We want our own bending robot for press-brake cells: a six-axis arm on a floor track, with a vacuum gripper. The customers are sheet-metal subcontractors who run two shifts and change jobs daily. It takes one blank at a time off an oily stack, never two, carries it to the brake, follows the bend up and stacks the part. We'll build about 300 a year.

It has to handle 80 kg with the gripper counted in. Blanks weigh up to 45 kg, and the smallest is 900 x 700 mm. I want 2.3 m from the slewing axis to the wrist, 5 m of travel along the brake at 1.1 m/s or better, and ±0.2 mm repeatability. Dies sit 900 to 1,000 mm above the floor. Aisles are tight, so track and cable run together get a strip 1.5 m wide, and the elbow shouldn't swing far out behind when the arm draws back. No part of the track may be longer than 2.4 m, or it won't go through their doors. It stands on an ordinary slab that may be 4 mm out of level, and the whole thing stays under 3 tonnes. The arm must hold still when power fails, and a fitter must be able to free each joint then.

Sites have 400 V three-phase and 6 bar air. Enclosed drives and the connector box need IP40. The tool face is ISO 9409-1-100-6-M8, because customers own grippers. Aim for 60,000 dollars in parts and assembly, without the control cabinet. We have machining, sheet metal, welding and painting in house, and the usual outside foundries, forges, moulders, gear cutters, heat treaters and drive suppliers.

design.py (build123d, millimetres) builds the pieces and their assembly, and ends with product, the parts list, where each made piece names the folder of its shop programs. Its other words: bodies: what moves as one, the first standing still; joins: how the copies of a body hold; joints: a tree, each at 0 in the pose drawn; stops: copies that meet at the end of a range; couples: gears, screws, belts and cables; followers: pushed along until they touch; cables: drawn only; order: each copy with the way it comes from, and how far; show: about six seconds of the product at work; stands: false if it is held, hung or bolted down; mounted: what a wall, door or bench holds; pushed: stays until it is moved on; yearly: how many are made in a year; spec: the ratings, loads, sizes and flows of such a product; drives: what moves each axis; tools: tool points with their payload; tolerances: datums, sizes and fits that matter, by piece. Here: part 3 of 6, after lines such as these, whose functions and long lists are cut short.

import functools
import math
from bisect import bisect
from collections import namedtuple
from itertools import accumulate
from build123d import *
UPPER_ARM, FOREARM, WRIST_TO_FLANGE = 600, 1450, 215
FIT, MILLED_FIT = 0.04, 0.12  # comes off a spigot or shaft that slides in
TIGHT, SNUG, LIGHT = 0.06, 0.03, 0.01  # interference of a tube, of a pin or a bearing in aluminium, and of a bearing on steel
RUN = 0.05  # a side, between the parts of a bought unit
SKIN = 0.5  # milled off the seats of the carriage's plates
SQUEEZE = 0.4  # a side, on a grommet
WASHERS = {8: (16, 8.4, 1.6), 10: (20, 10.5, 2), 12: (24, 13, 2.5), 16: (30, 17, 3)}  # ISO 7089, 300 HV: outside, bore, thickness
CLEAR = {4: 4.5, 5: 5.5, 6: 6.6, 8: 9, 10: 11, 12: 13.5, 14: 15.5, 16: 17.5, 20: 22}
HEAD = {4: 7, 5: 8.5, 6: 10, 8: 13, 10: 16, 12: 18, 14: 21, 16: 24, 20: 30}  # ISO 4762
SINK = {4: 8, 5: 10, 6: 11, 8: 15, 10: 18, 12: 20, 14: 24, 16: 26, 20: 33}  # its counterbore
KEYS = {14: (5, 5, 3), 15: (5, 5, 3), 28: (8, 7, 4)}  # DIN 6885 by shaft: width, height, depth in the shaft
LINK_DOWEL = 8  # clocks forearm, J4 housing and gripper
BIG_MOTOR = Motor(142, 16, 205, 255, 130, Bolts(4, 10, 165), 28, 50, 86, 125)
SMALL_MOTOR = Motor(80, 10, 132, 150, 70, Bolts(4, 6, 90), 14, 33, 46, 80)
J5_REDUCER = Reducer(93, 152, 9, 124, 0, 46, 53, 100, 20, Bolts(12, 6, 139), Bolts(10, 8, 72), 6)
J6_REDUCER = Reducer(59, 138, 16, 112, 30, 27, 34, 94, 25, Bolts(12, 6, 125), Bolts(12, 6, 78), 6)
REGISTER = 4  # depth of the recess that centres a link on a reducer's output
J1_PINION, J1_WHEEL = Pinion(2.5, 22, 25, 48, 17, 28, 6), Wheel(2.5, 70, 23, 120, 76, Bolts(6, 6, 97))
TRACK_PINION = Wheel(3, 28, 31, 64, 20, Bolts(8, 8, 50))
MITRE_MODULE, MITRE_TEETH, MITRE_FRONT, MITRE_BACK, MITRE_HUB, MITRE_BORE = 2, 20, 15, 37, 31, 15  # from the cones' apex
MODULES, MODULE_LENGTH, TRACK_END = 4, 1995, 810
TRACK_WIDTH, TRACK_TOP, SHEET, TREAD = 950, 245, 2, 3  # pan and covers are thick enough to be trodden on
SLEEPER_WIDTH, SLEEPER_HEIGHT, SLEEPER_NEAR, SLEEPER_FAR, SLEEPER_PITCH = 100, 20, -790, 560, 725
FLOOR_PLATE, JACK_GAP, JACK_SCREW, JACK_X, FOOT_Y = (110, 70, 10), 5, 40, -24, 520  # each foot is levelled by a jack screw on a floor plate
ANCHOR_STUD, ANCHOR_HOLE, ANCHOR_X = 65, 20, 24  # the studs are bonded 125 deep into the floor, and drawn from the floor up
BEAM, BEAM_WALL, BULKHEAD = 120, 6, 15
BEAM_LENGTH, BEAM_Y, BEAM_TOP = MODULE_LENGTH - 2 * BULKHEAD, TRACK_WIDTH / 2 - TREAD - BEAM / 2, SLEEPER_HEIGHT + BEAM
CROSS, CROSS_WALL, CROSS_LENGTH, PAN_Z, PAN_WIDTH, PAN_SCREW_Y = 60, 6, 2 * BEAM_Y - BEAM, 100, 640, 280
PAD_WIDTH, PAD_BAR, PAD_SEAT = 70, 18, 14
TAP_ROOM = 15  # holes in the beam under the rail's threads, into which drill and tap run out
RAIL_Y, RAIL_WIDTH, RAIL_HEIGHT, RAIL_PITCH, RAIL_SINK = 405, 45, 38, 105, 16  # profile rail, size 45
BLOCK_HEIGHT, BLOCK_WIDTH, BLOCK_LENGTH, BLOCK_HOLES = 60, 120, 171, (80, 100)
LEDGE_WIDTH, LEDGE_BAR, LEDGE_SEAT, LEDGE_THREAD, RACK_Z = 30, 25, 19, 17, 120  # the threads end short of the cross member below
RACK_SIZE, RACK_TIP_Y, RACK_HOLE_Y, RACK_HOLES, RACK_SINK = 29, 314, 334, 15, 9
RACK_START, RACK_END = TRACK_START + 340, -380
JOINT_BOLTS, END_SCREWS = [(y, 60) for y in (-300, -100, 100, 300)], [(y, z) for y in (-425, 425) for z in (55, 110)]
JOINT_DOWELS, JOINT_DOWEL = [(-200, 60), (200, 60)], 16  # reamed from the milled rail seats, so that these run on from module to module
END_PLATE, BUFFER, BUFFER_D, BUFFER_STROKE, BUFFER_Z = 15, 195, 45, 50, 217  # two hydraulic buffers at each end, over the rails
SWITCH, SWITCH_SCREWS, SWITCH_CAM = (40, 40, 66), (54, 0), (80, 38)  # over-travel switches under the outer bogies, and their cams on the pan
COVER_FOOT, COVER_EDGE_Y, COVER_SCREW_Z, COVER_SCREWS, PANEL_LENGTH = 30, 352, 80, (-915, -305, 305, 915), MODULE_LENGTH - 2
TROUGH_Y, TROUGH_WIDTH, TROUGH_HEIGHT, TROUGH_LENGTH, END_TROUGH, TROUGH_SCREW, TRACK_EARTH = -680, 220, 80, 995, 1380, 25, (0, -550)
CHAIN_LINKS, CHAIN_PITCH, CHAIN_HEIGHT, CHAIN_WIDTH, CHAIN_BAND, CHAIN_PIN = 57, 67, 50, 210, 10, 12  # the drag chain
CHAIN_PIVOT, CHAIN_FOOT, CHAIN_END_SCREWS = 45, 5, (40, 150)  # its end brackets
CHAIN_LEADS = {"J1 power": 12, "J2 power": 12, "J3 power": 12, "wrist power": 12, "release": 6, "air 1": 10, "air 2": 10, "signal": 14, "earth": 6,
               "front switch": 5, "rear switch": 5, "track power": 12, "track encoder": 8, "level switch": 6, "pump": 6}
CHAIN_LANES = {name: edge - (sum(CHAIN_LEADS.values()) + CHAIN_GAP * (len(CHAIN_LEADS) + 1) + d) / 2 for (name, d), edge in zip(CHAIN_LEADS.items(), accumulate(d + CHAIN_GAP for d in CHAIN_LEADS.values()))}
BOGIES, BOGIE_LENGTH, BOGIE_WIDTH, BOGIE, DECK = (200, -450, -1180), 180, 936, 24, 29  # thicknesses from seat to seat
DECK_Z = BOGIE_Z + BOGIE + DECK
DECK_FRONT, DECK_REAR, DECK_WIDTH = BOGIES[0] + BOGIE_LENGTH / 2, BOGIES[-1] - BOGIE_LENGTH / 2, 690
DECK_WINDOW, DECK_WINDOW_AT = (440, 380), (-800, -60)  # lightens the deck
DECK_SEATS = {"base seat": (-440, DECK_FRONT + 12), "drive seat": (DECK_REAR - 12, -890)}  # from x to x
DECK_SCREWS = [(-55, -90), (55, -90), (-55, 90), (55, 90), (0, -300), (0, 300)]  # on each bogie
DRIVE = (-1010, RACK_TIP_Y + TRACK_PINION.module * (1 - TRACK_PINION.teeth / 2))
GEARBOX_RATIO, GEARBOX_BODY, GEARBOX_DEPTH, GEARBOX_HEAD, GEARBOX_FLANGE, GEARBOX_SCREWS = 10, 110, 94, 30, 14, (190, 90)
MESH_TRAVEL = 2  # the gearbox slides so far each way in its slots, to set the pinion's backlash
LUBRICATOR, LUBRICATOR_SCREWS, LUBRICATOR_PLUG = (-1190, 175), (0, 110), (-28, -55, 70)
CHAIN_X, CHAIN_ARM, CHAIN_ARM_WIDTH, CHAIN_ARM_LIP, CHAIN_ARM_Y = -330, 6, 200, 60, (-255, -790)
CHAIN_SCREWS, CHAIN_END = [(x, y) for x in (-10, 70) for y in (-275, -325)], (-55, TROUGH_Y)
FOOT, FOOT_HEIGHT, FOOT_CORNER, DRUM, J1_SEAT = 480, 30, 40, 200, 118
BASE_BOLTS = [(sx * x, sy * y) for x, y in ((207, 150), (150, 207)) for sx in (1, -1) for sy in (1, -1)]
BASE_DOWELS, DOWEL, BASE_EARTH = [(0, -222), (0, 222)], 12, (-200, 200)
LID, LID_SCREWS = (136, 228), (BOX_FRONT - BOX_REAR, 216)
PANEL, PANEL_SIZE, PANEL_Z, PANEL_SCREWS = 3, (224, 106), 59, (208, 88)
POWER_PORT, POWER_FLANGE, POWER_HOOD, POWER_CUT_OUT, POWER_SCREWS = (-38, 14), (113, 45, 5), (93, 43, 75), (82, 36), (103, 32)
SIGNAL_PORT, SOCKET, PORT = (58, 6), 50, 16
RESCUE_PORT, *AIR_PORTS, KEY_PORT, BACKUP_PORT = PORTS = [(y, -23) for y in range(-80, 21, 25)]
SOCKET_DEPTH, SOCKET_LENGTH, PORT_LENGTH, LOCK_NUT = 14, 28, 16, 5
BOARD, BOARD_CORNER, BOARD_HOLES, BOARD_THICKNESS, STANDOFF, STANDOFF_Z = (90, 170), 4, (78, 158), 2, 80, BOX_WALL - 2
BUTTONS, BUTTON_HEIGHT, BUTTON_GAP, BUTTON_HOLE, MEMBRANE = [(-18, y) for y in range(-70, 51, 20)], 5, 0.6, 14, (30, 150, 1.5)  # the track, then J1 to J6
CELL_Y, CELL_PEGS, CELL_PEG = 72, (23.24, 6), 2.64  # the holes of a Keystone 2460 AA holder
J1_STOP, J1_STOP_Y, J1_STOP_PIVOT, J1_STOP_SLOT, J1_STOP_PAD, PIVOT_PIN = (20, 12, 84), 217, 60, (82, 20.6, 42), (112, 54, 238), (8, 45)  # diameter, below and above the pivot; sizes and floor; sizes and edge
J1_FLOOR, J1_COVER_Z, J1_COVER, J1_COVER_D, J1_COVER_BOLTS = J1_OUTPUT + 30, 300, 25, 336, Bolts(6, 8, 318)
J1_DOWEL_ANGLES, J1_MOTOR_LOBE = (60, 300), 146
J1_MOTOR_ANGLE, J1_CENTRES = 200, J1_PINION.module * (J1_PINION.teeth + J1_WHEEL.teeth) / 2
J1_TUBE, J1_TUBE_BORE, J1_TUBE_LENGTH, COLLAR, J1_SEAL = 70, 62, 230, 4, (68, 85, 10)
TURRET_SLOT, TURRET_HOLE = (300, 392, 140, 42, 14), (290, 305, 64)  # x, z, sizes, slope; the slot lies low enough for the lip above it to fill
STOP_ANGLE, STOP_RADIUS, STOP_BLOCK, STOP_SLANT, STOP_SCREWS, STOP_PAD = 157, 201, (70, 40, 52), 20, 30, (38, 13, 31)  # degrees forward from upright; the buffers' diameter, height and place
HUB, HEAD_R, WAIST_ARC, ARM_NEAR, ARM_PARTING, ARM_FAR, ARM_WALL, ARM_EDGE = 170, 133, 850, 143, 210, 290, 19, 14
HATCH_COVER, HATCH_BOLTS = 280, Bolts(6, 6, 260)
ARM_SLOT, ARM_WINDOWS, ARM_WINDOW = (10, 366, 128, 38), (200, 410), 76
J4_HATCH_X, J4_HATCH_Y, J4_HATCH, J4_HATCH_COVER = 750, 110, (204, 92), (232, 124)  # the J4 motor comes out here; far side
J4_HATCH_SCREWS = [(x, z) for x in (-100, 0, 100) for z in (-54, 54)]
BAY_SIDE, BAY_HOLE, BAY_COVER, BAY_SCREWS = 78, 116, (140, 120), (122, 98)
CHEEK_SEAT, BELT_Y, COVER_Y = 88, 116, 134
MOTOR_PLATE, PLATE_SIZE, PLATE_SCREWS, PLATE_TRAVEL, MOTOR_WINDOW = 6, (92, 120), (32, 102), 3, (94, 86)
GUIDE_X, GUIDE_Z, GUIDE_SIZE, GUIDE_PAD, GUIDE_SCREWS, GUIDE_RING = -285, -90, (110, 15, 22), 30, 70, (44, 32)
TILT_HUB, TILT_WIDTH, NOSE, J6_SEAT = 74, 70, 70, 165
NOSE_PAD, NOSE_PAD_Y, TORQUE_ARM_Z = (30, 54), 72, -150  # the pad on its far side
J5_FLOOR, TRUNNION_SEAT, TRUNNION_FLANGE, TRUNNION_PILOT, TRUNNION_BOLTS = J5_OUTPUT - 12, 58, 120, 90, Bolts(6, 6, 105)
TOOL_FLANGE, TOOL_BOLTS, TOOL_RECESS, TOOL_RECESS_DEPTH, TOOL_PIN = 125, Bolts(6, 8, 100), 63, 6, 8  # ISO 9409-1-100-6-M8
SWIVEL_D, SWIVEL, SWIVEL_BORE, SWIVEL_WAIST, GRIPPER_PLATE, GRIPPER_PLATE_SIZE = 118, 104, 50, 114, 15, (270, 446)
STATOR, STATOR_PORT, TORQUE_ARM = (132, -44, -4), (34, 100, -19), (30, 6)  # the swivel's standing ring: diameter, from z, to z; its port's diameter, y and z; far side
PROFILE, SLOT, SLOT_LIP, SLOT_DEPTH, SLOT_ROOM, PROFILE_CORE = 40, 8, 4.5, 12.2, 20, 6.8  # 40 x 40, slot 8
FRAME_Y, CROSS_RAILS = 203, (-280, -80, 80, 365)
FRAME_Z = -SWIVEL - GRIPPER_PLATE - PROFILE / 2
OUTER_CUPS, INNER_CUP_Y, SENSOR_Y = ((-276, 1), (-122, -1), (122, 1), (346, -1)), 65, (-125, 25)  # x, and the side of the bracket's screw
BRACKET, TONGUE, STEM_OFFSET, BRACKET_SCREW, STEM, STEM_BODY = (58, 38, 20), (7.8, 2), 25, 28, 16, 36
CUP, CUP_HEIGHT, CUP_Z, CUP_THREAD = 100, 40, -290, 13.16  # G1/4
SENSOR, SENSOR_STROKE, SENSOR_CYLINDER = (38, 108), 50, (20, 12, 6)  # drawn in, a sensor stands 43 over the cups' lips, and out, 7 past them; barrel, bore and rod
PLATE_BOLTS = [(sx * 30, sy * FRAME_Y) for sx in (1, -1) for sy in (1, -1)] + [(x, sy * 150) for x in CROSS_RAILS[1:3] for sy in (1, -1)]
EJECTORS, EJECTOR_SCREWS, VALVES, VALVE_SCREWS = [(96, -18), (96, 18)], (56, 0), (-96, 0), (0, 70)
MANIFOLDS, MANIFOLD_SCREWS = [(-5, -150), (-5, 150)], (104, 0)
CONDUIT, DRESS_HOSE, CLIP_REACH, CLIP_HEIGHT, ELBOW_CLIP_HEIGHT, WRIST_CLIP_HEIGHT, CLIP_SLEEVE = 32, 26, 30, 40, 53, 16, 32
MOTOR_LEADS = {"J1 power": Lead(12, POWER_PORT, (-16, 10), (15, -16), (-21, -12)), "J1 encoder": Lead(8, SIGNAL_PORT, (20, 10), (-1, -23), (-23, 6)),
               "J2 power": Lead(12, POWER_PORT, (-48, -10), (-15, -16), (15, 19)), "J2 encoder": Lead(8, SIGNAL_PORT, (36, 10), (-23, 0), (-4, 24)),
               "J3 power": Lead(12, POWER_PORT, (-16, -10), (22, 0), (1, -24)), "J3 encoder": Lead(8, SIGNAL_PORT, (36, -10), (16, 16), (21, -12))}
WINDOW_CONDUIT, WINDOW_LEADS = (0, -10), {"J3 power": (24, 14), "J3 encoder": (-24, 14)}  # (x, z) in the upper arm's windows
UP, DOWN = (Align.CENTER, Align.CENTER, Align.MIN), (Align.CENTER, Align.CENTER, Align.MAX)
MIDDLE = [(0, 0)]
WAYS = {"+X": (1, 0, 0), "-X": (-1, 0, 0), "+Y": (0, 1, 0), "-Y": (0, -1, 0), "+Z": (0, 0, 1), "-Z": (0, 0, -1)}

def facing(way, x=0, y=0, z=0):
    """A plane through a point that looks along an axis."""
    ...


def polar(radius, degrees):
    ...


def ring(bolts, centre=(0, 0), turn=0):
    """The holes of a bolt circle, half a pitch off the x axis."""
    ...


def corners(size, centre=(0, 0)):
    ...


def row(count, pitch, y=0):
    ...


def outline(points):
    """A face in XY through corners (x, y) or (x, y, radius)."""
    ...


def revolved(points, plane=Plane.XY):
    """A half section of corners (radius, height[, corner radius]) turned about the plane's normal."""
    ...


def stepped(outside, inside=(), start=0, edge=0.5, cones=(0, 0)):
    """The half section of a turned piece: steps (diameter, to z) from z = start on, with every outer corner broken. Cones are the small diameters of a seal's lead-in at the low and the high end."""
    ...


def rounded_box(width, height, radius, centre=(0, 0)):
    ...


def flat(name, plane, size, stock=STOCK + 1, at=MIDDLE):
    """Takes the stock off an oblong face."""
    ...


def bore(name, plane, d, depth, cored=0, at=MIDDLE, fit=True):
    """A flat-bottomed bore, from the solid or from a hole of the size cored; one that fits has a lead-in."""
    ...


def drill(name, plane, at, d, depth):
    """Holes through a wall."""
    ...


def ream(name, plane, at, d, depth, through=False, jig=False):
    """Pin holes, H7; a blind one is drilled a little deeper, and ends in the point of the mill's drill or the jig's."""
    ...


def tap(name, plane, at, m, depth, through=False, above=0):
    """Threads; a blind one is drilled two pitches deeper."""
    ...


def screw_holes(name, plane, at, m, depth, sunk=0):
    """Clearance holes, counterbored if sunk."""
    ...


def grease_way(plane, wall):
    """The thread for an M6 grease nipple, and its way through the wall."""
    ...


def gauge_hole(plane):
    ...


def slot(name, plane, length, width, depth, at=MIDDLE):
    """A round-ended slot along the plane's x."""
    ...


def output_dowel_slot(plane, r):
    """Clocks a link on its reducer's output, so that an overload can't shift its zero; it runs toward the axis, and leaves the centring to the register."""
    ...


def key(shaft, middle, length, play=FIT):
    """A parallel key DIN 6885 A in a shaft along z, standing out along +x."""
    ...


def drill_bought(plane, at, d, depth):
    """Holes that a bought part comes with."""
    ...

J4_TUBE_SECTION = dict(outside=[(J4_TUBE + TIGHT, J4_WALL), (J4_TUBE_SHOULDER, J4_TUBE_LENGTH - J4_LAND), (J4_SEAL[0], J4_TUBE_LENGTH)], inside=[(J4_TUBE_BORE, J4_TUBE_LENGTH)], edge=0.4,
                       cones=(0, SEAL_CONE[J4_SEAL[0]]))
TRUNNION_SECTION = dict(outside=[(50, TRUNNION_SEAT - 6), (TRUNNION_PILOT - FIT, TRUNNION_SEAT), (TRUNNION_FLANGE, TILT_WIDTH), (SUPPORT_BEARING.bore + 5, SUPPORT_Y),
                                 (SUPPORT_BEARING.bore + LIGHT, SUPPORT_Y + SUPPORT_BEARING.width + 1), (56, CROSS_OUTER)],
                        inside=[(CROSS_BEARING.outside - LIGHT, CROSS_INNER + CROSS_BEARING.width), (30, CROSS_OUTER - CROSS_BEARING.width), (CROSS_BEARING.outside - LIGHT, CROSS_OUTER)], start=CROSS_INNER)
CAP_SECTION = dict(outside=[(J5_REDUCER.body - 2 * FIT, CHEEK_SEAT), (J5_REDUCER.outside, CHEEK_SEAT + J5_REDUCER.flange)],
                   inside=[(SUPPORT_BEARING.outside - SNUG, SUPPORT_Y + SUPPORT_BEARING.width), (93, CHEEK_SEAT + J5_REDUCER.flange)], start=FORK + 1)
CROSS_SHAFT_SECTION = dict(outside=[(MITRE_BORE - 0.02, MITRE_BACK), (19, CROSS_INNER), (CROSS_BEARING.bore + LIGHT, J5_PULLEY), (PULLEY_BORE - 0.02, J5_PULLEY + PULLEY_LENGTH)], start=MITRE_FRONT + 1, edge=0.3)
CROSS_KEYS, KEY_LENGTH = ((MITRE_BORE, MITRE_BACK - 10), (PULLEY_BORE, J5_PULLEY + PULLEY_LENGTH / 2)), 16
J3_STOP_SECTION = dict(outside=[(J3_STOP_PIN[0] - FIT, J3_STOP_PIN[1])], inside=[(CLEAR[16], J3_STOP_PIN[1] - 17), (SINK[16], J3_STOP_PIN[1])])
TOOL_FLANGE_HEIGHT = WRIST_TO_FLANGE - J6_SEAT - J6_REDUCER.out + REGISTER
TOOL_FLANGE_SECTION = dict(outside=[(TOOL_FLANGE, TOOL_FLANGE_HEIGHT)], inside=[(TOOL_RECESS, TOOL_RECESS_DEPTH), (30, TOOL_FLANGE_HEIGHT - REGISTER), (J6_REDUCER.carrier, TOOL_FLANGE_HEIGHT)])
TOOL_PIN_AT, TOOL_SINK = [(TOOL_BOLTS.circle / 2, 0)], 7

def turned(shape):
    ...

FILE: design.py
def make_j1_stop():
    """z = 0 is its pivot."""
    d, below, above = J1_STOP
    with BuildPart() as pin:
        extrude(Pos(0, 0, -below) * disc(d), below + above)
        drill("pivot hole", facing("+Y", y=d / 2), MIDDLE, PIVOT_PIN[0] + 0.2, d)
    return pin.part


def make_j3_stop():
    return turned(J3_STOP_SECTION)


def make_j4_tube():
    return turned(J4_TUBE_SECTION)


J1_COVER_DOWELS = [polar(J1_COVER_BOLTS.circle / 2, angle) for angle in J1_DOWEL_ANGLES]
J1_NIPPLE = facing("+Z", 0, -J1_WHEEL.module * J1_WHEEL.teeth / 2, J1_COVER)


def gear_cover_blank():
    """The motor stands on the lobe at +x."""
    with BuildSketch() as blank:
        Circle(J1_COVER_D / 2)
        with Locations((J1_CENTRES, 0)):
            RectangleRounded(J1_MOTOR_LOBE, J1_MOTOR_LOBE, 12)
        fillet(blank.vertices().filter_by(lambda v: abs(math.hypot(v.X, v.Y) - J1_COVER_D / 2) < 0.01 and abs(v.Y) > 1), 8)
    return blank.sketch.face()


def make_gear_cover():
    top = facing("+Z", z=J1_COVER)
    with BuildPart() as cover:
        extrude(gear_cover_blank(), J1_COVER, dir=(0, 0, 1))
        bore("cable tube seat", top, J1_TUBE, J1_COVER)
        bore("pinion hole", top, 66, J1_COVER, at=[(J1_CENTRES, 0)], fit=False)
        bore("motor pilot", top, BIG_MOTOR.pilot, 4, 66, at=[(J1_CENTRES, 0)])
        tap("motor threads", top, ring(BIG_MOTOR.bolts, (J1_CENTRES, 0)), 10, J1_COVER, through=True)
        screw_holes("screw holes", top, ring(J1_COVER_BOLTS), 8, J1_COVER, 9)
        ream("dowel holes", top, J1_COVER_DOWELS, 8, J1_COVER, through=True)
        grease_way(J1_NIPPLE, J1_COVER)
    return cover.part


def make_trunnion():
    with BuildPart() as trunnion:
        add(revolved(stepped(**TRUNNION_SECTION)))
        screw_holes("screw holes", facing("+Z", z=TILT_WIDTH), ring(TRUNNION_BOLTS), 6, TILT_WIDTH - TRUNNION_SEAT, 6.5)
    return trunnion.part


def make_bearing_cap():
    with BuildPart() as cap:
        add(revolved(stepped(**CAP_SECTION)))
        drill("screw holes", facing("+Z", z=CHEEK_SEAT + J5_REDUCER.flange), ring(J5_REDUCER.case_bolts), CLEAR[6], J5_REDUCER.flange)
    return cap.part


def make_cross_shaft():
    with BuildPart() as shaft:
        add(revolved(stepped(**CROSS_SHAFT_SECTION)))
        for d, z in CROSS_KEYS:
            width, _, depth = KEYS[d]
            slot("key seat", Plane((d / 2, 0, z), WAYS["+Z"], WAYS["+X"]), KEY_LENGTH, width, depth)
    return shaft.part


def make_key():
    with BuildPart() as part:
        add(Pos(-MITRE_BORE / 2, 0, 0) * key(MITRE_BORE, 0, KEY_LENGTH, 0.01))
    return part.part


def make_tool_flange():
    """ISO 9409-1-100-6-M8; the tool's face is z = 0 and looks down."""
    tool = facing("-Z")
    with BuildPart() as flange:
        add(revolved(stepped(**TOOL_FLANGE_SECTION)))
        screw_holes("screw holes", tool, ring(J6_REDUCER.output_bolts), 6, TOOL_FLANGE_HEIGHT - REGISTER, TOOL_SINK)
        tap("tool threads", tool, ring(TOOL_BOLTS), 8, 13)
        ream("pin hole", tool, TOOL_PIN_AT, TOOL_PIN, 9)
        output_dowel_slot(facing("+Z", z=TOOL_FLANGE_HEIGHT - REGISTER), J6_REDUCER)
        gauge_hole(facing("-X", -TOOL_FLANGE / 2, 0, TOOL_FLANGE_HEIGHT / 2))
    return flange.part


def plate(shape, thickness, holes=()):
    """A flat piece with round holes: (places, diameter)."""
    with BuildPart() as part:
        extrude(shape, thickness, dir=(0, 0, 1))
        for at, d in holes:
            with Locations(*at):
                Hole(d / 2)
    return part.part


def disc(d):
    return Face(Wire.make_circle(d / 2))

def motor_plate_blank():
    """The slots let the belt be tensioned."""
    w, h = PLATE_SIZE[0] / 2, PLATE_SIZE[1] / 2
    with BuildSketch() as blank:
        add(outline([(sx * x, sy * y, 4) for sx, sy, order in ((1, 1, 1), (-1, 1, -1), (-1, -1, 1), (1, -1, -1)) for x, y in ((w, h - 25), (w - 21, h))[::order]]))
        with Locations(*corners(PLATE_SCREWS)):
            SlotCenterToCenter(2 * PLATE_TRAVEL, CLEAR[6], mode=Mode.SUBTRACT)
    return blank.sketch.face()


def make_motor_plate():
    top = facing("+Z", z=MOTOR_PLATE)
    with BuildPart() as part:
        extrude(motor_plate_blank(), MOTOR_PLATE, dir=(0, 0, 1))
        bore("motor pilot", top, SMALL_MOTOR.pilot, MOTOR_PLATE, SMALL_MOTOR.pilot - 2)
        tap("motor threads", top, ring(SMALL_MOTOR.bolts), 6, MOTOR_PLATE, through=True)
    return part.part


def make_bay_cover():
    return plate(rounded_box(*BAY_COVER, 8), SHEET, [(corners(BAY_SCREWS), CLEAR[5])])


def make_forearm_cover():
    return plate(rounded_box(*J4_HATCH_COVER, 12), SHEET, [(J4_HATCH_SCREWS, CLEAR[5])])


def make_hatch_cover():
    return plate(disc(HATCH_COVER), SHEET, [(ring(HATCH_BOLTS), CLEAR[6])])


def make_box_lid():
    """Each brake release button lies under a hole of its own, so that a finger reaches one and a flat thing none."""
    return plate(rounded_box(LID[0] + 4, LID[1] + 4, 8), SHEET, [(corners(LID_SCREWS), CLEAR[5]), (BUTTONS, BUTTON_HOLE)])


def make_membrane():
    """Sticks under the lid; a stem reaches down to each of the board's buttons."""
    stem = J1_SEAT - MEMBRANE[2] - (STANDOFF_Z + STANDOFF + BOARD_THICKNESS + BUTTON_HEIGHT) - BUTTON_GAP
    with BuildPart() as pad:
        extrude(rounded_box(*MEMBRANE[:2], 4, (BUTTONS[0][0], (BUTTONS[0][1] + BUTTONS[-1][1]) / 2)), MEMBRANE[2])
        with Locations(*BUTTONS):
            Cylinder(2.5, stem, align=DOWN)
    return pad.part


def connector_plate_blank():
    with BuildSketch() as blank:
        RectangleRounded(*PANEL_SIZE, 8)
        with Locations(POWER_PORT):
            RectangleRounded(*POWER_CUT_OUT, 2, mode=Mode.SUBTRACT)
        for at, d in ((corners(PANEL_SCREWS), CLEAR[5]), ([SIGNAL_PORT], SOCKET + 0.5), (PORTS, PORT + 0.5)):
            with Locations(*at):
                Circle(d / 2, mode=Mode.SUBTRACT)
    return blank.sketch.face()


def make_connector_plate():
    with BuildPart() as part:
        extrude(connector_plate_blank(), PANEL, dir=(0, 0, 1))
        tap("power socket threads", facing("+Z", z=PANEL), corners(POWER_SCREWS, POWER_PORT), 4, PANEL, through=True)
    return part.part


def make_board():
    return plate(rounded_box(*BOARD, BOARD_CORNER), BOARD_THICKNESS, [(corners(BOARD_HOLES), 4.3), ([(side * CELL_PEGS[0], CELL_Y - side * CELL_PEGS[1]) for side in (1, -1)], CELL_PEG)])


STOP_ENDS = [Plane((side * STOP_BLOCK[0] / 2, 0, STOP_PAD[2]), (0, 0, 1), (*polar(1, 90 - side * (90 - STOP_SLANT)), 0)) for side in (1, -1)]


def make_stop_block():
    """z = 0 lies on the turret; each end is slanted to lie flat on its lug, and takes a buffer."""
    length, width, height = STOP_BLOCK
    lean = width / 2 * math.tan(math.radians(STOP_SLANT))
    with BuildPart() as block:
        extrude(outline([(sx * (length / 2 - sy * lean), sy * width / 2) for sx, sy in ((1, 1), (-1, 1), (-1, -1), (1, -1))]), height, dir=(0, 0, 1))
        screw_holes("screw holes", facing("+Z", z=height), row(2, STOP_SCREWS), 16, height, 17)
        for end in STOP_ENDS:
            tap("buffer thread", end, MIDDLE, 6, 8)
    return block.part


def hose_guide_blank():
    length, _, height = GUIDE_SIZE
    with BuildSketch() as blank:
        add(outline([(length / 2, 0, 1), (-length / 2, 0, 1), (-length / 2, -height, 8), (length / 2, -height, 8)]))
        with Locations((0, -height - GUIDE_RING[1] / 2)):
            Circle(GUIDE_RING[0] / 2)
            Circle(GUIDE_RING[1] / 2, mode=Mode.SUBTRACT)
        fillet(blank.vertices().filter_by(lambda v: abs(v.Y + height) < 0.01 and 1 < abs(v.X) < GUIDE_RING[0] / 2), 3)
    return blank.sketch.face()


def make_hose_guide():
    """z = 0 lies under the wrist; the ring takes a tool's hose."""
    _, width, height = GUIDE_SIZE
    with BuildPart() as guide:
        extrude(facing("-Y", y=width / 2) * hose_guide_blank(), width, dir=(0, -1, 0))
        screw_holes("screw holes", facing("-Z", z=-height), row(2, GUIDE_SCREWS), 6, height, 7)
    return guide.part


# ================================================================ track; each frame piece is drawn about the middle of its module
STATIONS = [x for x, _ in row(3, SLEEPER_PITCH)]
PAN_STATIONS = [x for x, _ in row(2 * len(STATIONS) - 1, SLEEPER_PITCH / 2)]  # a cross member over each sleeper, and one halfway between
RAIL_HOLES = row(MODULE_LENGTH // RAIL_PITCH, RAIL_PITCH)
RACK_PITCH = MODULE_LENGTH / RACK_HOLES
LEDGE_Y = BEAM_Y - BEAM / 2 - LEDGE_WIDTH / 2


def box_section(size, wall, length):
    with BuildPart() as tube:
        with BuildSketch(Plane.YZ):
            RectangleRounded(size, size, 2 * wall)
            RectangleRounded(size - 2 * wall, size - 2 * wall, wall, mode=Mode.SUBTRACT)
        extrude(amount=length / 2, both=True)
    return tube.part


def make_beam():
    """+y is the track's outside."""
    with BuildPart() as beam:
        add(box_section(BEAM, BEAM_WALL, BEAM_LENGTH))
        drill("tap run-outs", facing("+Z", 0, RAIL_Y - BEAM_Y, BEAM / 2), RAIL_HOLES, TAP_ROOM, BEAM_WALL)
        tap("cover threads", facing("+Y", y=BEAM / 2), [(x, 0) for x in COVER_SCREWS], 6, BEAM_WALL, through=True)
    return beam.part


def make_cross_member():
    with BuildPart() as member:
        add(box_section(CROSS, CROSS_WALL, CROSS_LENGTH))
        tap("pan threads", facing("+Z", z=CROSS / 2), row(2, 2 * PAN_SCREW_Y), 6, CROSS_WALL, through=True)
    return member.part


def make_sleeper():
    top = facing("+Z", z=SLEEPER_HEIGHT)
    with BuildPart() as sleeper:
        with Locations((0, (SLEEPER_NEAR + SLEEPER_FAR) / 2)):
            Box(SLEEPER_WIDTH, SLEEPER_FAR - SLEEPER_NEAR, SLEEPER_HEIGHT, align=UP)
        drill("anchor holes", top, corners((0, 2 * FOOT_Y), (ANCHOR_X, 0)), ANCHOR_HOLE, SLEEPER_HEIGHT)
        tap("jack threads", top, corners((0, 2 * FOOT_Y), (JACK_X, 0)), 16, SLEEPER_HEIGHT, through=True)
        tap("trough threads", top, row(2, 2 * TROUGH_SCREW, TROUGH_Y), 8, SLEEPER_HEIGHT, through=True)
        tap("chain and earth threads", top, [*corners(CHAIN_END_SCREWS, (0, TROUGH_Y)), TRACK_EARTH], 6, 12)
    return sleeper.part


def make_floor_plate():
    return plate(rounded_box(*FLOOR_PLATE[:2], 5), FLOOR_PLATE[2], [([(ANCHOR_X, 0)], CLEAR[16])])


def make_switch_cam():
    d, height = SWITCH_CAM
    with BuildPart() as cam:
        Cylinder(d / 2, height, align=UP)
        screw_holes("screw hole", facing("+Z", z=height), MIDDLE, 6, height, 7)
    return cam.part


def bulkhead_blank():
    edge, inner = BEAM_Y + BEAM / 2, BEAM_Y - BEAM / 2
    return outline([(-edge, SLEEPER_HEIGHT), (edge, SLEEPER_HEIGHT), (edge, BEAM_TOP), (inner, BEAM_TOP), (inner, PAN_Z, 8), (-inner, PAN_Z, 8), (-inner, BEAM_TOP), (-edge, BEAM_TOP)])


def make_bulkhead():
    """Closes a module's end; its x is the track's y, and its y the height."""
    top = facing("+Z", z=BULKHEAD)
    with BuildPart() as bulkhead:
        extrude(bulkhead_blank(), BULKHEAD, dir=(0, 0, 1))
        drill("joint holes", top, JOINT_BOLTS, CLEAR[16], BULKHEAD)
        ream("dowel holes", top, JOINT_DOWELS, JOINT_DOWEL, BULKHEAD, through=True)
        tap("end plate threads", top, END_SCREWS, 12, BULKHEAD, through=True)
    return bulkhead.part


def make_rail_pad():
    """The rail lies against the shoulder on +y."""
    with BuildPart() as pad:
        Box(BEAM_LENGTH, PAD_WIDTH, PAD_BAR, align=UP)
        seat = facing("+Z", z=PAD_SEAT)
        flat("rail seat", seat, (BEAM_LENGTH + 40, PAD_WIDTH), PAD_BAR - PAD_SEAT, [(0, (RAIL_WIDTH - PAD_WIDTH) / 2)])
        tap("rail threads", seat, RAIL_HOLES, 12, PAD_SEAT, through=True)
    return pad.part


def make_rack_ledge():
    """The rack's back lies against the shoulder on +y."""
    with BuildPart() as ledge:
        Box(BEAM_LENGTH, LEDGE_WIDTH, LEDGE_BAR, align=UP)
        seat = facing("+Z", z=LEDGE_SEAT)
        flat("rack seat", seat, (BEAM_LENGTH + 40, LEDGE_WIDTH), LEDGE_BAR - LEDGE_SEAT, [(0, RACK_TIP_Y + RACK_SIZE - LEDGE_WIDTH / 2 - LEDGE_Y)])
        tap("rack threads", seat, row(RACK_HOLES, RACK_PITCH, RACK_HOLE_Y - LEDGE_Y), 8, LEDGE_THREAD)
    return ledge.part


def end_plate_blank():
    return rounded_box(TRACK_WIDTH, TRACK_TOP - COVER_FOOT + 6, 3, (0, (TRACK_TOP + COVER_FOOT - 6) / 2))


def make_end_plate():
    with BuildPart() as end:
        add(plate(end_plate_blank(), END_PLATE, [(END_SCREWS, CLEAR[12])]))
        tap("buffer threads", facing("+Z", z=END_PLATE), row(2, 2 * RAIL_Y, BUFFER_Z), 16, END_PLATE, through=True)
    return end.part


def folded(points, thickness, length):
    """A bent sheet along x: the corners (y, z) of its outer face, turning left, with an inner radius of one thickness."""
    normals = [Vector(-(b[1] - a[1]), b[0] - a[0]).normalized() * thickness for a, b in zip(points, points[1:])]
    shifts = [normals[0], *(a + b for a, b in zip(normals, normals[1:])), normals[-1]]
    outer = [(*p, 2 * thickness) if 0 < k < len(points) - 1 else p for k, p in enumerate(points)]
    inner = [(p[0] + s.X, p[1] + s.Y, thickness)[:len(q)] for p, s, q in zip(points, shifts, outer)]
    return Solid.extrude(Plane.YZ.offset(-length / 2) * outline(outer + inner[::-1]), (length, 0, 0))


COVER_CORNERS = [(TRACK_WIDTH / 2, COVER_FOOT), (TRACK_WIDTH / 2, TRACK_TOP), (COVER_EDGE_Y, TRACK_TOP)]
TROUGH_CORNERS = [(-TROUGH_WIDTH / 2, TROUGH_HEIGHT), (-TROUGH_WIDTH / 2, 0), (TROUGH_WIDTH / 2, 0), (TROUGH_WIDTH / 2, TROUGH_HEIGHT)]
CHAIN_ARM_CORNERS = [(CHAIN_ARM_Y[0], CHAIN_ARM), (CHAIN_ARM_Y[1], CHAIN_ARM), (CHAIN_ARM_Y[1], CHAIN_ARM - CHAIN_ARM_LIP)]
END_TROUGH_X, COVER_HOLE, TROUGH_HOLE = (END_TROUGH - PANEL_LENGTH) / 2, 8, 10
TROUGH_HOLES, END_TROUGH_HOLES = [(x - MODULE_LENGTH / 4, 0) for x in (TROUGH_SCREW, SLEEPER_PITCH - TROUGH_SCREW)], [(x + TROUGH_SCREW - END_TROUGH_X, 0) for x in STATIONS[:2]]
CHAIN_END_HOLES = corners(CHAIN_END_SCREWS, (SLEEPER_PITCH - MODULE_LENGTH / 4, 0))


def make_track_cover():
    """The far one; the near one is the same, turned round."""
    with BuildPart() as cover:
        add(folded(COVER_CORNERS, TREAD, PANEL_LENGTH))
        with Locations(*[facing("+Y", x, TRACK_WIDTH / 2, COVER_SCREW_Z) for x in COVER_SCREWS]):
            Hole(COVER_HOLE / 2, TREAD)
    return cover.part


def make_floor_pan():
    """Lies on the cross members, and with its ends on the bulkheads."""
    return plate(rounded_box(PANEL_LENGTH, PAN_WIDTH, 3), TREAD, [([(x, side * PAN_SCREW_Y) for x in PAN_STATIONS for side in (1, -1)], 8)])


def trough(length, holes):
    with BuildPart() as channel:
        add(folded(TROUGH_CORNERS, SHEET, length))
        with Locations(*holes):
            Hole(TROUGH_HOLE / 2)
    return channel.part


def make_cable_trough():
    """Two a module; they meet on its middle sleeper."""
    return trough(TROUGH_LENGTH, TROUGH_HOLES + CHAIN_END_HOLES)


def make_end_trough():
    return trough(END_TROUGH, END_TROUGH_HOLES)


def rail_section(play=0.0):
    w, waist, h = RAIL_WIDTH / 2 + play, 17 + play, RAIL_HEIGHT
    half = [(w, -play), (w, 17), (waist, 22), (waist, 26), (w, 30), (w, h - 2 + play), (w - 2, h + play)]
    return outline(half + [(-y, z) for y, z in half[::-1]])


def make_rail():
    length = MODULES * MODULE_LENGTH
    with BuildPart() as rail:
        extrude(Plane.YZ * rail_section(), length / 2 - 1, both=True)
        with Locations(*[(x, y, RAIL_HEIGHT) for x, y in row(length // RAIL_PITCH, RAIL_PITCH)]):
            CounterBoreHole(7, 10, RAIL_SINK, RAIL_HEIGHT)
    return rail.part


def make_rail_block():
    with BuildPart() as block:
        with Locations((0, 0, BLOCK_HEIGHT)):
            Box(129, BLOCK_WIDTH, 22, align=DOWN)
            Box(129, 86, BLOCK_HEIGHT - 9.5, align=DOWN)
        with Locations((0, 0, 10)):  # end caps with wipers
            Box(BLOCK_LENGTH, 83, BLOCK_HEIGHT - 13, align=UP)
        extrude(Plane.YZ * rail_section(0.1), BLOCK_LENGTH, both=True, mode=Mode.SUBTRACT)
        drill_bought(Plane.XY.offset(BLOCK_HEIGHT), corners(BLOCK_HOLES), 12, 22)
    return block.part


MODULE_X = [TRACK_END - (k + 0.5) * MODULE_LENGTH for k in range(MODULES)]
RACK_SCREWS = [x + u for x in MODULE_X for u, _ in row(RACK_HOLES, RACK_PITCH) if RACK_START + 20 < x + u < RACK_END - 20]


def make_rack():
    """Module 3; drawn in place, with a gap between teeth opposite the pinion."""
    m = TRACK_PINION.module
    pitch, lean = math.pi * m, m * math.tan(math.radians(20))
    gaps = [DRIVE[0] + k * pitch for k in range(math.ceil((RACK_START - DRIVE[0]) / pitch), math.floor((RACK_END - DRIVE[0]) / pitch))]
    tooth = [(-pitch / 4 - lean, 0), (-pitch / 4 + 1.25 * lean, 2.25 * m), (pitch / 4 - 1.25 * lean, 2.25 * m), (pitch / 4 + lean, 0)]
    first, last = gaps[0] - pitch / 2, gaps[-1] + pitch / 2
    points = [(first, 0), *[(x + u, v) for x in gaps for u, v in tooth], (last, 0), (last, RACK_SIZE), (first, RACK_SIZE)]
    with BuildPart() as rack:
        extrude(Face(Wire.make_polygon([(x, RACK_TIP_Y + y, 0) for x, y in points])), RACK_SIZE, dir=(0, 0, 1))
        with Locations(*[(x, RACK_HOLE_Y, RACK_SIZE) for x in RACK_SCREWS]):
            CounterBoreHole(CLEAR[8] / 2, 7, RACK_SINK, RACK_SIZE)
    return rack.part


# ================================================================ carriage
BLOCK_SCREWS = [p for side in (1, -1) for p in corners(BLOCK_HOLES, (0, side * RAIL_Y))]
DECK_BOLTS = [(x + u, v) for x in BOGIES for u, v in DECK_SCREWS]


def bogie_blank():
    return rounded_box(BOGIE_LENGTH, BOGIE_WIDTH, 8)


def make_bogie():
    top = facing("+Z", z=BOGIE)
    with BuildPart() as bogie:
        extrude(Pos(0, 0, -SKIN) * bogie_blank(), BOGIE + 2 * SKIN, dir=(0, 0, 1))
        for side in (1, -1):
            flat("block seat", facing("-Z"), (BOGIE_LENGTH + 24, BLOCK_WIDTH + 12), SKIN, [(0, side * RAIL_Y)])
        flat("deck seat", top, (BOGIE_LENGTH + 24, DECK_WIDTH + 4), SKIN)
        screw_holes("block screw holes", top.offset(SKIN), BLOCK_SCREWS, 12, BOGIE + SKIN, 13 + SKIN)
        tap("deck threads", top, DECK_SCREWS, 12, BOGIE + SKIN, through=True)
        tap("switch threads", facing("-Z", 0, -PAN_SCREW_Y, -SKIN), corners(SWITCH_SCREWS), 5, 12)
    return bogie.part


def deck_blank():
    with BuildSketch() as blank:
        add(rounded_box(DECK_FRONT - DECK_REAR, DECK_WIDTH, 12, ((DECK_FRONT + DECK_REAR) / 2, 0)))
        with Locations(DECK_WINDOW_AT):
            RectangleRounded(*DECK_WINDOW, 50, mode=Mode.SUBTRACT)
    return blank.sketch.face()


def make_deck():
    top = facing("+Z", z=DECK)
    with BuildPart() as deck:
        extrude(Pos(0, 0, -SKIN) * deck_blank(), DECK + 2 * SKIN, dir=(0, 0, 1))
        for x in BOGIES:
            flat("bogie seat", Plane((x, 0, 0), WAYS["+Y"], WAYS["-Z"]), (DECK_WIDTH + 24, BOGIE_LENGTH + 4), SKIN)
        for name, (start, end) in DECK_SEATS.items():
            flat(name, Plane(((start + end) / 2, 0, DECK), WAYS["+Y"], WAYS["+Z"]), (DECK_WIDTH + 24, end - start), SKIN)
        bore("gearbox hole", top, GEARBOX_BODY + 2 * MESH_TRAVEL, DECK + SKIN, GEARBOX_BODY - 6, at=[DRIVE], fit=False)
        screw_holes("bogie screw holes", top.offset(SKIN), DECK_BOLTS, 12, DECK + SKIN, 13 + SKIN)
        tap("base threads", top, BASE_BOLTS, 20, DECK + SKIN, through=True)
        ream("dowel holes", top, BASE_DOWELS, DOWEL, 16)
        tap("gearbox threads", top, corners(GEARBOX_SCREWS, DRIVE), 12, DECK + SKIN, through=True)
        tap("bracket threads", top, [(CHAIN_X + x, y) for x, y in CHAIN_SCREWS] + corners(LUBRICATOR_SCREWS, LUBRICATOR), 8, 18)
    return deck.part


def make_chain_arm():
    """Carries the drag chain's moving end over the trough."""
    with BuildPart() as arm:
        add(folded(CHAIN_ARM_CORNERS, CHAIN_ARM, CHAIN_ARM_WIDTH))
        with Locations(*CHAIN_SCREWS):
            Hole(CLEAR[8] / 2)
        tap("chain threads", facing("+Z", z=CHAIN_ARM), corners(CHAIN_END_SCREWS, CHAIN_END), 6, CHAIN_ARM, through=True)
    return arm.part


CHAIN_ANCHOR = MODULE_X[1] + STATIONS[0]  # the fixed end lies near the middle of the travel
CHAIN_RADIUS = (DECK_Z + CHAIN_ARM - SLEEPER_HEIGHT - SHEET) / 2
CHAIN_RUN = (CHAIN_LINKS * CHAIN_PITCH - math.pi * CHAIN_RADIUS - (CHAIN_X + CHAIN_END[0] - CHAIN_ANCHOR)) / 2  # what lies in the trough


def chain_way(s):
    """The place that lies s along the drag chain from its fixed pivot."""
    turned_by = min(max((s - CHAIN_RUN) / CHAIN_RADIUS, 0), math.pi)
    return Pos(-CHAIN_RUN, 0, CHAIN_RADIUS) * Rot(0, math.degrees(turned_by), 0) * Pos(CHAIN_RUN + turned_by * CHAIN_RADIUS - s, 0, -CHAIN_RADIUS)


def chain_bands(face, outside, thickness):
    pins = [chain_way(k * CHAIN_PITCH).position for k in range(1, CHAIN_LINKS)]
    band = face.cut(*(Pos(p.X, p.Z) * disc(CHAIN_PIN) for p in pins)).face()
    return [Solid.extrude(facing("-Y", y=y) * band, (0, -thickness, 0)) for y in (thickness - outside, outside)]


def crossbars(links, width):
    with Locations(*[chain_way((k + 0.5) * CHAIN_PITCH) * Pos(0, 0, side * (CHAIN_HEIGHT / 2 - 7)) for k in links for side in (1, -1)]):
        Box(22, width, 4)


def chain_bracket(seat):
    """An end bracket, with the comb that grips the cables; the chain leaves toward -x."""
    cheek, axis = CHAIN_WIDTH / 2 - CHAIN_BAND, CHAIN_HEIGHT / 2
    with BuildPart(mode=Mode.PRIVATE) as bracket:
        with Locations((38, 0, axis)):
            Box(16, 2 * cheek - 2, CHAIN_HEIGHT - 12)
        for side in (1, -1):
            with Locations((-7, side * (cheek - 3), 0)):
                Box(106, 6, CHAIN_HEIGHT - 6, align=UP)
            with Locations((0, side * (cheek - 15), 0)):
                Box(60, 30, CHAIN_FOOT, align=UP)
        for name, d in CHAIN_LEADS.items():
            drill_bought(facing("+X", 46, CHAIN_LANES[name], axis), MIDDLE, d, 16)
        drill_bought(Plane.XY.offset(CHAIN_FOOT), corners(CHAIN_END_SCREWS), CLEAR[6], CHAIN_FOOT)
    return Pos(seat.X + CHAIN_PIVOT, 0, seat.Z - axis) * bracket.part


def make_chain_lower_run():
    """The drag chain's fixed part, from its fixed pivot to the loop."""
    half, outside = CHAIN_HEIGHT / 2, CHAIN_WIDTH / 2 - CHAIN_BAND - 0.2
    with BuildPart() as run:
        add(chain_bracket(Vector(0, 0, 0)))
        add(chain_bands(outline([(0, -half), (0, half), (-CHAIN_RUN - half, half, half - 1), (-CHAIN_RUN - half, -half, half - 1)]), outside, 5.8))
        crossbars(range(int(CHAIN_RUN // CHAIN_PITCH)), 2 * outside - 2)
    return run.part


def make_chain_upper_run():
    """The drag chain's moving part: the loop, and the run to the chain arm."""
    half, end = CHAIN_HEIGHT / 2, chain_way(CHAIN_LINKS * CHAIN_PITCH).position
    with BuildSketch() as band:
        with Locations((-CHAIN_RUN, CHAIN_RADIUS)):
            Circle(CHAIN_RADIUS + half)
            Circle(CHAIN_RADIUS - half, mode=Mode.SUBTRACT)
            Rectangle(4 * CHAIN_RADIUS, 4 * CHAIN_RADIUS, align=(Align.MIN, Align.CENTER), mode=Mode.SUBTRACT)
        for x, z in ((-CHAIN_RUN + 2, 0), (end.X, end.Z)):
            add(outline([(-CHAIN_RUN, z - half), (x + half, z - half, half - 1), (x + half, z + half, half - 1), (-CHAIN_RUN, z + half)]))
    with BuildPart() as run:
        add(chain_bracket(end))
        add(chain_bands(band.sketch.face(), CHAIN_WIDTH / 2, CHAIN_BAND))
        crossbars(range(int(CHAIN_RUN // CHAIN_PITCH) + 2, CHAIN_LINKS), CHAIN_WIDTH - 2 * CHAIN_BAND)
    return run.part


def make_track_buffer():
    """z = 0 seats on the end plate."""
    head = BUFFER - 12
    return turned(dict(outside=[(16, 0), (BUFFER_D, head - BUFFER_STROKE - 3), (16, head), (36, BUFFER)], start=-END_PLATE))


def make_switch():
    """Inductive switch; z = 0 seats, and its face looks along +z."""
    with BuildPart() as switch:
        extrude(rounded_box(SWITCH_SCREWS[0] + 14, SWITCH[1], 4), 6)
        extrude(rounded_box(*SWITCH[:2], 3), SWITCH[2])
        drill_bought(Plane.XY.offset(6), corners(SWITCH_SCREWS), CLEAR[5], 6)
    return switch.part


def make_lubricator():
    """Grease pump for rack and blocks, with its tank."""
    with BuildPart() as pump:
        extrude(rounded_box(110, LUBRICATOR_SCREWS[1] + 24, 8), 8)
        extrude(rounded_box(96, 90, 10), 130)
        add(revolved([(0, 130), (42, 130), (42, 225), (46, 225), (46, 245, 6), (20, 250), (20, 300, 8), (0, 300)]))
        add(Solid.make_cylinder(7, -LUBRICATOR_PLUG[1], facing("-Y", LUBRICATOR_PLUG[0], 0, LUBRICATOR_PLUG[2])))  # M12 socket
        drill_bought(Plane.XY.offset(8), corners(LUBRICATOR_SCREWS), CLEAR[8], 8)
    return pump.part


# ================================================================ gripper
INNER_CUPS = [(side * (CROSS_RAILS[2] + PROFILE / 2 + STEM_OFFSET), y) for side in (1, -1) for y in (INNER_CUP_Y, -INNER_CUP_Y)]
LONG_RAIL, CROSS_RAIL = CROSS_RAILS[-1] - CROSS_RAILS[0] + PROFILE, 2 * FRAME_Y - PROFILE
PLATE_THREADS = [p for at in EJECTORS for p in corners(EJECTOR_SCREWS, at)] + [p for at in MANIFOLDS for p in corners(MANIFOLD_SCREWS, at)] + corners(VALVE_SCREWS, VALVES)


def make_swivel_rotor():
    """Carries the gripper, and takes its air and signals through any turn of J6; both ends are ISO 9409-1-100-6-M8."""
    steps = [(TOOL_RECESS - FIT, -SWIVEL), (SWIVEL_D, STATOR[1] - RUN), (SWIVEL_WAIST, STATOR[2] + RUN), (SWIVEL_D, 0), (TOOL_RECESS - FIT, 5)]
    with BuildPart() as rotor:
        add(revolved(stepped(steps, [(SWIVEL_BORE, 5)], -SWIVEL - 5)))
        drill_bought(Plane.XY, ring(TOOL_BOLTS), CLEAR[8], SWIVEL)
        for end in (Plane.XY, facing("-Z", z=-SWIVEL)):
            drill_bought(end, TOOL_PIN_AT, TOOL_PIN, 9)
    return rotor.part


def make_swivel_stator():
    """The dress hose ends in its port, and its arm holds it to the nose."""
    (outside, low, high), (port, reach, z), screw_z = STATOR, STATOR_PORT, WRIST_TO_FLANGE + TORQUE_ARM_Z
    with BuildPart() as stator:
        add(revolved(stepped([(outside, high)], [(SWIVEL_WAIST + 2 * RUN, high)], low)))
        with Locations(facing("+Y", 0, reach, z)):
            Cylinder(port / 2, reach - SWIVEL_D / 2 - 1, align=DOWN)
        with Locations((0, NOSE_PAD_Y + TORQUE_ARM[1] / 2, z)):
            Box(*TORQUE_ARM, screw_z + 10 - z, align=UP)
        drill_bought(facing("+Y", 0, NOSE_PAD_Y + TORQUE_ARM[1], screw_z), MIDDLE, CLEAR[6], TORQUE_ARM[1])
    return stator.part


def gripper_plate_blank():
    with BuildSketch() as blank:
        RectangleRounded(*GRIPPER_PLATE_SIZE, 10)
        with Locations(*[(x + math.copysign(14, x), y) for x, y in INNER_CUPS]):  # room for the inner stems
            RectangleRounded(68, 44, 18, mode=Mode.SUBTRACT)
    return blank.sketch.face()


def make_gripper_plate():
    top = facing("+Z", z=GRIPPER_PLATE)
    with BuildPart() as part:
        extrude(gripper_plate_blank(), GRIPPER_PLATE, dir=(0, 0, 1))
        bore("swivel seat", top, TOOL_RECESS, GRIPPER_PLATE, TOOL_RECESS - 3)
        drill("screw holes", top, ring(TOOL_BOLTS) + PLATE_BOLTS, CLEAR[8], GRIPPER_PLATE)
        slot("dowel slot", top, LINK_DOWEL + 2, LINK_DOWEL + FIT / 2, LINK_DOWEL + 1, TOOL_PIN_AT)  # leaves the centring to the swivel's spigot
        tap("valve threads", top, PLATE_THREADS, 5, GRIPPER_PLATE, through=True)
    return part.part


def profile_corners():
    """The outline of a 40 x 40 profile with a slot 8 in each face."""
    half, lip = PROFILE / 2, PROFILE / 2 - SLOT_LIP
    groove = [(half, SLOT / 2), (lip, SLOT / 2), (lip, SLOT_ROOM / 2), (lip - 2.5, SLOT_ROOM / 2), (half - SLOT_DEPTH, 4.8)]
    side = [(half - 1, 1.9 - half), (half, 4 - half), *[(x, -y) for x, y in groove], *groove[::-1], (half, half - 4), (half - 1, half - 1.9)]
    return [((x, y), (-y, x), (-x, -y), (y, -x))[k] for k in range(4) for x, y in side]


def profile(length):
    with BuildPart() as bar:
        with BuildSketch(Plane.YZ):
            Polygon(*profile_corners(), align=None)
            Circle(PROFILE_CORE / 2, mode=Mode.SUBTRACT)
        extrude(amount=length / 2, both=True)
    return bar.part


def make_long_rail():
    middle = (CROSS_RAILS[0] + CROSS_RAILS[-1]) / 2
    with BuildPart() as rail:
        add(profile(LONG_RAIL))
        screw_holes("cross rail screw holes", facing("+Z", z=PROFILE / 2), [(x - middle, 0) for x in CROSS_RAILS], 8, PROFILE, 13)
    return rail.part


def make_cross_rail():
    with BuildPart() as rail:
        add(profile(CROSS_RAIL))
        for way, side in (("+X", 1), ("-X", -1)):
            tap("end thread", facing(way, side * CROSS_RAIL / 2), MIDDLE, 8, 22, through=True)
    return rail.part


def make_cup_bracket():
    """y = 0 lies on the profile, and a tongue in its slot keeps the bracket from turning; the stem stands at x = 0."""
    (length, width, height), middle = BRACKET, BRACKET_SCREW / 2 - 1
    with BuildPart() as bracket:
        with Locations((middle, (width - TONGUE[1]) / 2, 0)):
            Box(length, width + TONGUE[1], height)
        for side in (1, -1):
            flat("seat beside the tongue", facing("-Y"), (length + 30, 22), TONGUE[1], [(middle, side * (TONGUE[0] / 2 + 11))])
        tap("stem thread", facing("+Z", 0, STEM_OFFSET, height / 2), MIDDLE, STEM, height, through=True)
        screw_holes("screw hole", facing("+Y", BRACKET_SCREW, width), MIDDLE, 8, width + TONGUE[1], 9)
    return bracket.part


STEM_END = CUP_Z + CUP_HEIGHT - FRAME_Z


def make_cup_stem():
    """Spring plunger, M16; z = 0 is the bracket's middle."""
    top = BRACKET[2] / 2
    with BuildPart() as stem:
        add(revolved(stepped([(19, STEM_END + 16), (10, -STEM_BODY), (STEM, top + 20)], [(CUP_THREAD, STEM_END + 11), (6, top + 10), (10, top + 20)], STEM_END)))
        with Locations(*[(0, 0, z) for z in range(round(STEM_END + 19), -STEM_BODY - 2, 7)]):  # the spring's coils
            Cylinder(7.5, 2.5)
            Cylinder(3, 2.5, mode=Mode.SUBTRACT)
    return stem.part


def make_cup():
    """Bellows cup with its G1/4 nipple; z = 0 is the nipple's shoulder."""
    r = CUP / 2
    outside = [(10, -6), (17, -9), (0.76 * r, -17), (0.76 * r, -20), (0.55 * r, -27), (r, 2 - CUP_HEIGHT), (r, -CUP_HEIGHT)]
    inside = [(r - 4, -CUP_HEIGHT), (0.55 * r - 4, -27), (0.76 * r - 3.5, -18.5), (14, -11), (3, -11)]
    with BuildPart() as cup:
        add(revolved([(3, 9), (CUP_THREAD / 2, 9), (CUP_THREAD / 2, 0), (10, 0), *outside, *inside]))
    return cup.part


def make_elbow_fitting():
    """Push-in elbow, M10 x 1, for 6 mm tube, which leaves toward -y."""
    with BuildPart() as fitting:
        add(revolved(stepped([(10, 0), (14, 5), (12, 19)], start=-7)))
        with Locations(facing("-Y", 0, 0, 12)):
            Cylinder(5.5, 20, align=UP)
            Cylinder(3, 20, align=UP, mode=Mode.SUBTRACT)
        with Locations((0, 0, -7)):
            Cylinder(2.5, 20, align=UP, mode=Mode.SUBTRACT)
    return fitting.part


BARREL_END = -BRACKET[2] / 2 - SENSOR_STROKE - 12


def make_sensor_cylinder():
    """Single-acting air cylinder on an M16 neck; z = 0 is the bracket's middle."""
    top, (barrel, piston, rod) = BRACKET[2] / 2, SENSOR_CYLINDER
    return turned(dict(outside=[(barrel, -top), (STEM, top + 16), (11, top + 30)], inside=[(rod + 2 * RUN, BARREL_END + 6), (piston + 2 * RUN, -top), (0, top + 30)], start=BARREL_END, edge=0))

def make_sheet_sensor():
    """The sensor's head rides over the cylinder's barrel, on its rod. It is sent down onto the lifted blank, and drawn in for bending."""
    (d, depth), (barrel, piston, rod), top = SENSOR, SENSOR_CYLINDER, -BRACKET[2] / 2
    with BuildPart() as sensor:
        add(revolved(stepped([(d, -STEM_BODY)], [(0, BARREL_END - 1), (barrel + 1, -STEM_BODY)], -depth, 1)))
        add(revolved(stepped([(rod, top - 6), (piston, top)], start=BARREL_END - 1, edge=0)))
    return sensor.part


def make_slot_nut():
    """z = 0 bears under the slot's lips; the slot runs along x."""
    with BuildPart() as nut:
        extrude(Plane.YZ * outline([(6.75, 0), (3.9, 0), (3.9, 1.2), (-3.9, 1.2), (-3.9, 0), (-6.75, 0), (-6.75, -4), (-4.35, -6.4), (4.35, -6.4), (6.75, -4)]), 11, both=True)
        Hole(4)
    return nut.part


def make_ejector():
    """Compact ejector with check valve, blow-off port, silencer and vacuum switch."""
    with BuildPart() as ejector:
        Box(EJECTOR_SCREWS[0] + 14, 30, 6, align=UP)
        Box(EJECTOR_SCREWS[0] - 12, 30, 52, align=UP)
        with Locations((0, 0, 52)):
            Box(30, 24, 12, align=UP)
        drill_bought(Plane.XY.offset(6), corners(EJECTOR_SCREWS), CLEAR[5], 6)
    return ejector.part


def make_valve_block():
    """Four solenoid valves on a sub-base: two vacuum zones, blow-off, and the sensors' cylinders."""
    with BuildPart() as block:
        Box(70, VALVE_SCREWS[1] + 14, 14, align=UP)
        with Locations(*[(0, y, 14) for y, _ in row(4, 15)]):
            Box(66, 14, 30, align=UP)
            with Locations((-20, 0, 30)):
                Box(22, 12, 18, align=UP)
        drill_bought(Plane.XY.offset(14), corners(VALVE_SCREWS), CLEAR[5], 14)
    return block.part


MANIFOLD_PORTS = row(6, 15)


def make_manifold():
    """Vacuum distributor with six push-in outlets."""
    with BuildPart() as manifold:
        Box(MANIFOLD_SCREWS[0] + 12, 22, 22, align=UP)
        with Locations(*[(x, y, 22) for x, y in MANIFOLD_PORTS]):
            Cylinder(6, 14, align=UP)
        drill_bought(Plane.XY.offset(36), MANIFOLD_PORTS, 6.2, 14)
        drill_bought(Plane.XY.offset(22), corners(MANIFOLD_SCREWS), CLEAR[5], 22)
    return manifold.part


# ================================================================ standard parts
@functools.cache
def screw(kind, m, length):
    """z = 0 bears on the work; the shank points down."""
    tip = min(0.6, 0.12 * m)
    shank = [(0, -length), (m / 2 - tip, -length), (m / 2, tip - length), (m / 2, 0)]
    head, socket = {"ISO4762": ([(HEAD[m] / 2, 0), (HEAD[m] / 2, 0.9 * m), (0.45 * HEAD[m], m), (0, m)], 0.55 * m),
                    "ISO7380": ([(0.88 * m, 0), (0.88 * m, 0.1 * m), (0.7 * m, 0.38 * m), (0.38 * m, 0.55 * m), (0, 0.55 * m)], 0.33 * m),
                    "ISO4026": ([(0, 0)], 0.4 * m)}[kind]
    with BuildPart() as part:
        add(revolved(shank + head))
        with BuildSketch(Plane.XY.offset(head[-1][1])):
            RegularPolygon({"ISO4762": 0.39, "ISO7380": 0.31, "ISO4026": 0.25}[kind] * m, 6, major_radius=False)
        extrude(amount=-socket, mode=Mode.SUBTRACT)
    return part.part


def hexagon(across, height, hole):
    with BuildPart() as part:
        with BuildSketch():
            RegularPolygon(across / 2, 6, major_radius=False)
            Circle(hole / 2, mode=Mode.SUBTRACT)
        extrude(amount=height)
    return part.part


def washer(m):
    outside, hole, thickness = WASHERS[m]
    return plate(disc(outside), thickness, [(MIDDLE, hole)])


def dowel(d, length):
    return turned(dict(outside=[(d, length)], edge=d / 10))


def diamond_pin(d, length, seated):
    """Round where it is pressed in; above that it is relieved toward its mate, which lies along x."""
    with BuildPart() as pin:
        add(revolved(stepped([(d + SNUG, seated), (d, length)], edge=d / 10)))
        with BuildSketch(Plane.XY.offset(seated)):
            Circle(d)
            Polygon((0.38 * d, 0), (0, 0.75 * d), (-0.38 * d, 0), (0, -0.75 * d), mode=Mode.SUBTRACT)
        extrude(amount=length, mode=Mode.SUBTRACT)
    return pin.part


def buffer(d, height, m, stud):
    """Stop buffer on a threaded stud; z = 0 seats."""
    with BuildPart() as part:
        add(revolved([(0, -stud), (m / 2, -stud), (m / 2, 0), (d / 2, 0), (d / 2, height, 3), (0, height)]))
    return part.part


def make_standoff():
    with BuildPart() as part:
        add(hexagon(7, STANDOFF, 4))
        add(revolved(stepped([(4, 0), (6, STANDOFF - 10)], start=-7, edge=0)))
    return part.part


def bulkhead_socket(thread, out, passage=0):
    """A round socket with its plug or cap, or an air union; z = 0 seats on the plate."""
    return turned(dict(outside=[(thread, 0), (thread + 8, 4), (thread + 2, out)], inside=[(passage, out)], start=-SOCKET_DEPTH, edge=0.3))


def make_power_socket():
    """Size 16B bulkhead housing with its hood latched on; z = 0 seats on the plate."""
    with BuildPart() as socket:
        extrude(rounded_box(*POWER_FLANGE[:2], 4), POWER_FLANGE[2])
        extrude(rounded_box(*POWER_HOOD[:2], 6), POWER_HOOD[2])
        extrude(rounded_box(POWER_CUT_OUT[0] - 2, POWER_CUT_OUT[1] - 2, 2), -SOCKET_DEPTH)
        drill_bought(Plane.XY.offset(POWER_FLANGE[2]), corners(POWER_SCREWS), CLEAR[4], POWER_FLANGE[2])
    return socket.part


def make_key_switch():
    """With its key in; z = 0 seats on the plate."""
    with BuildPart() as switch:
        add(bulkhead_socket(PORT, 6))
        extrude(facing("+X", -1) * outline([(-4, 5), (4, 5), (4, 10), (9, 14, 3), (9, 30, 6), (-9, 30, 6), (-9, 14, 3), (-4, 10)]), 2, dir=(1, 0, 0))
    return switch.part


def hose_clip(d, height, sleeve=0):
    """z = 0 seats, or lies a sleeve's length over its seat; the hose runs along x."""
    with BuildPart() as clip:
        with Locations((0, CLIP_REACH / 2 - 2, 0)):
            Box(15, CLIP_REACH + 12, 3, align=UP)
        with Locations((0, CLIP_REACH, 0)):
            Box(15, 8, height, align=UP)
        with Locations(Pos(0, CLIP_REACH, height) * Rot(0, 90, 0)):
            Cylinder(d / 2 + 2.5, 15)
            Cylinder(d / 2, 15, mode=Mode.SUBTRACT)
        if sleeve:
            Cylinder(SINK[5] / 2 - 0.3, sleeve, align=DOWN)
        drill_bought(Plane.XY.offset(3), MIDDLE, CLEAR[5 if sleeve else 6], 3 + sleeve)
    return clip.part


def make_relief_valve():
    """M8; z = 0 seats."""
    with BuildPart() as valve:
        add(hexagon(10, 4, 3))
        add(revolved([(1.5, -7), (4, -7), (4, 7), (3, 8), (1.5, 8)]))
    return valve.part


def make_nipple():
    """DIN 71412 A, M6; z = 0 seats."""
    with BuildPart() as nipple:
        add(hexagon(7, 3, 2))
        add(revolved([(1, -5.5), (3, -5.5), (3, 3), (2.4, 5), (2.4, 6), (3.25, 7), (3.25, 8.5), (2, 10.5), (1, 10.5)]))
    return nipple.part


def round_grommet(d, length, holes, rim=0):
    """For a hole of d, which it enters below z = 0; holes are (place, diameter)."""
    r = d / 2 + SQUEEZE
    with BuildPart() as grommet:
        add(revolved([(0, -length), (r - 1, -length), (r, 2 - length), (r, 0), *([(r + rim, 0), (r + rim, 3), (0, 3)] if rim else [(0, 0)])]))
        for at, size in holes:
            drill_bought(Plane.XY.offset(3), [at], size, length + 3)
    return grommet.part


def make_turret_grommet():
    return round_grommet(TURRET_HOLE[2] + 1, 18, [((0, 0), CONDUIT), *((lead.hole, lead.d) for lead in MOTOR_LEADS.values())])


def make_arm_grommet():
    return round_grommet(ARM_WINDOW + 0.4, ARM_WALL, [((x, -z), d) for (x, z), d in [(WINDOW_CONDUIT, CONDUIT), *((at, MOTOR_LEADS[name].d) for name, at in WINDOW_LEADS.items())]], 4)
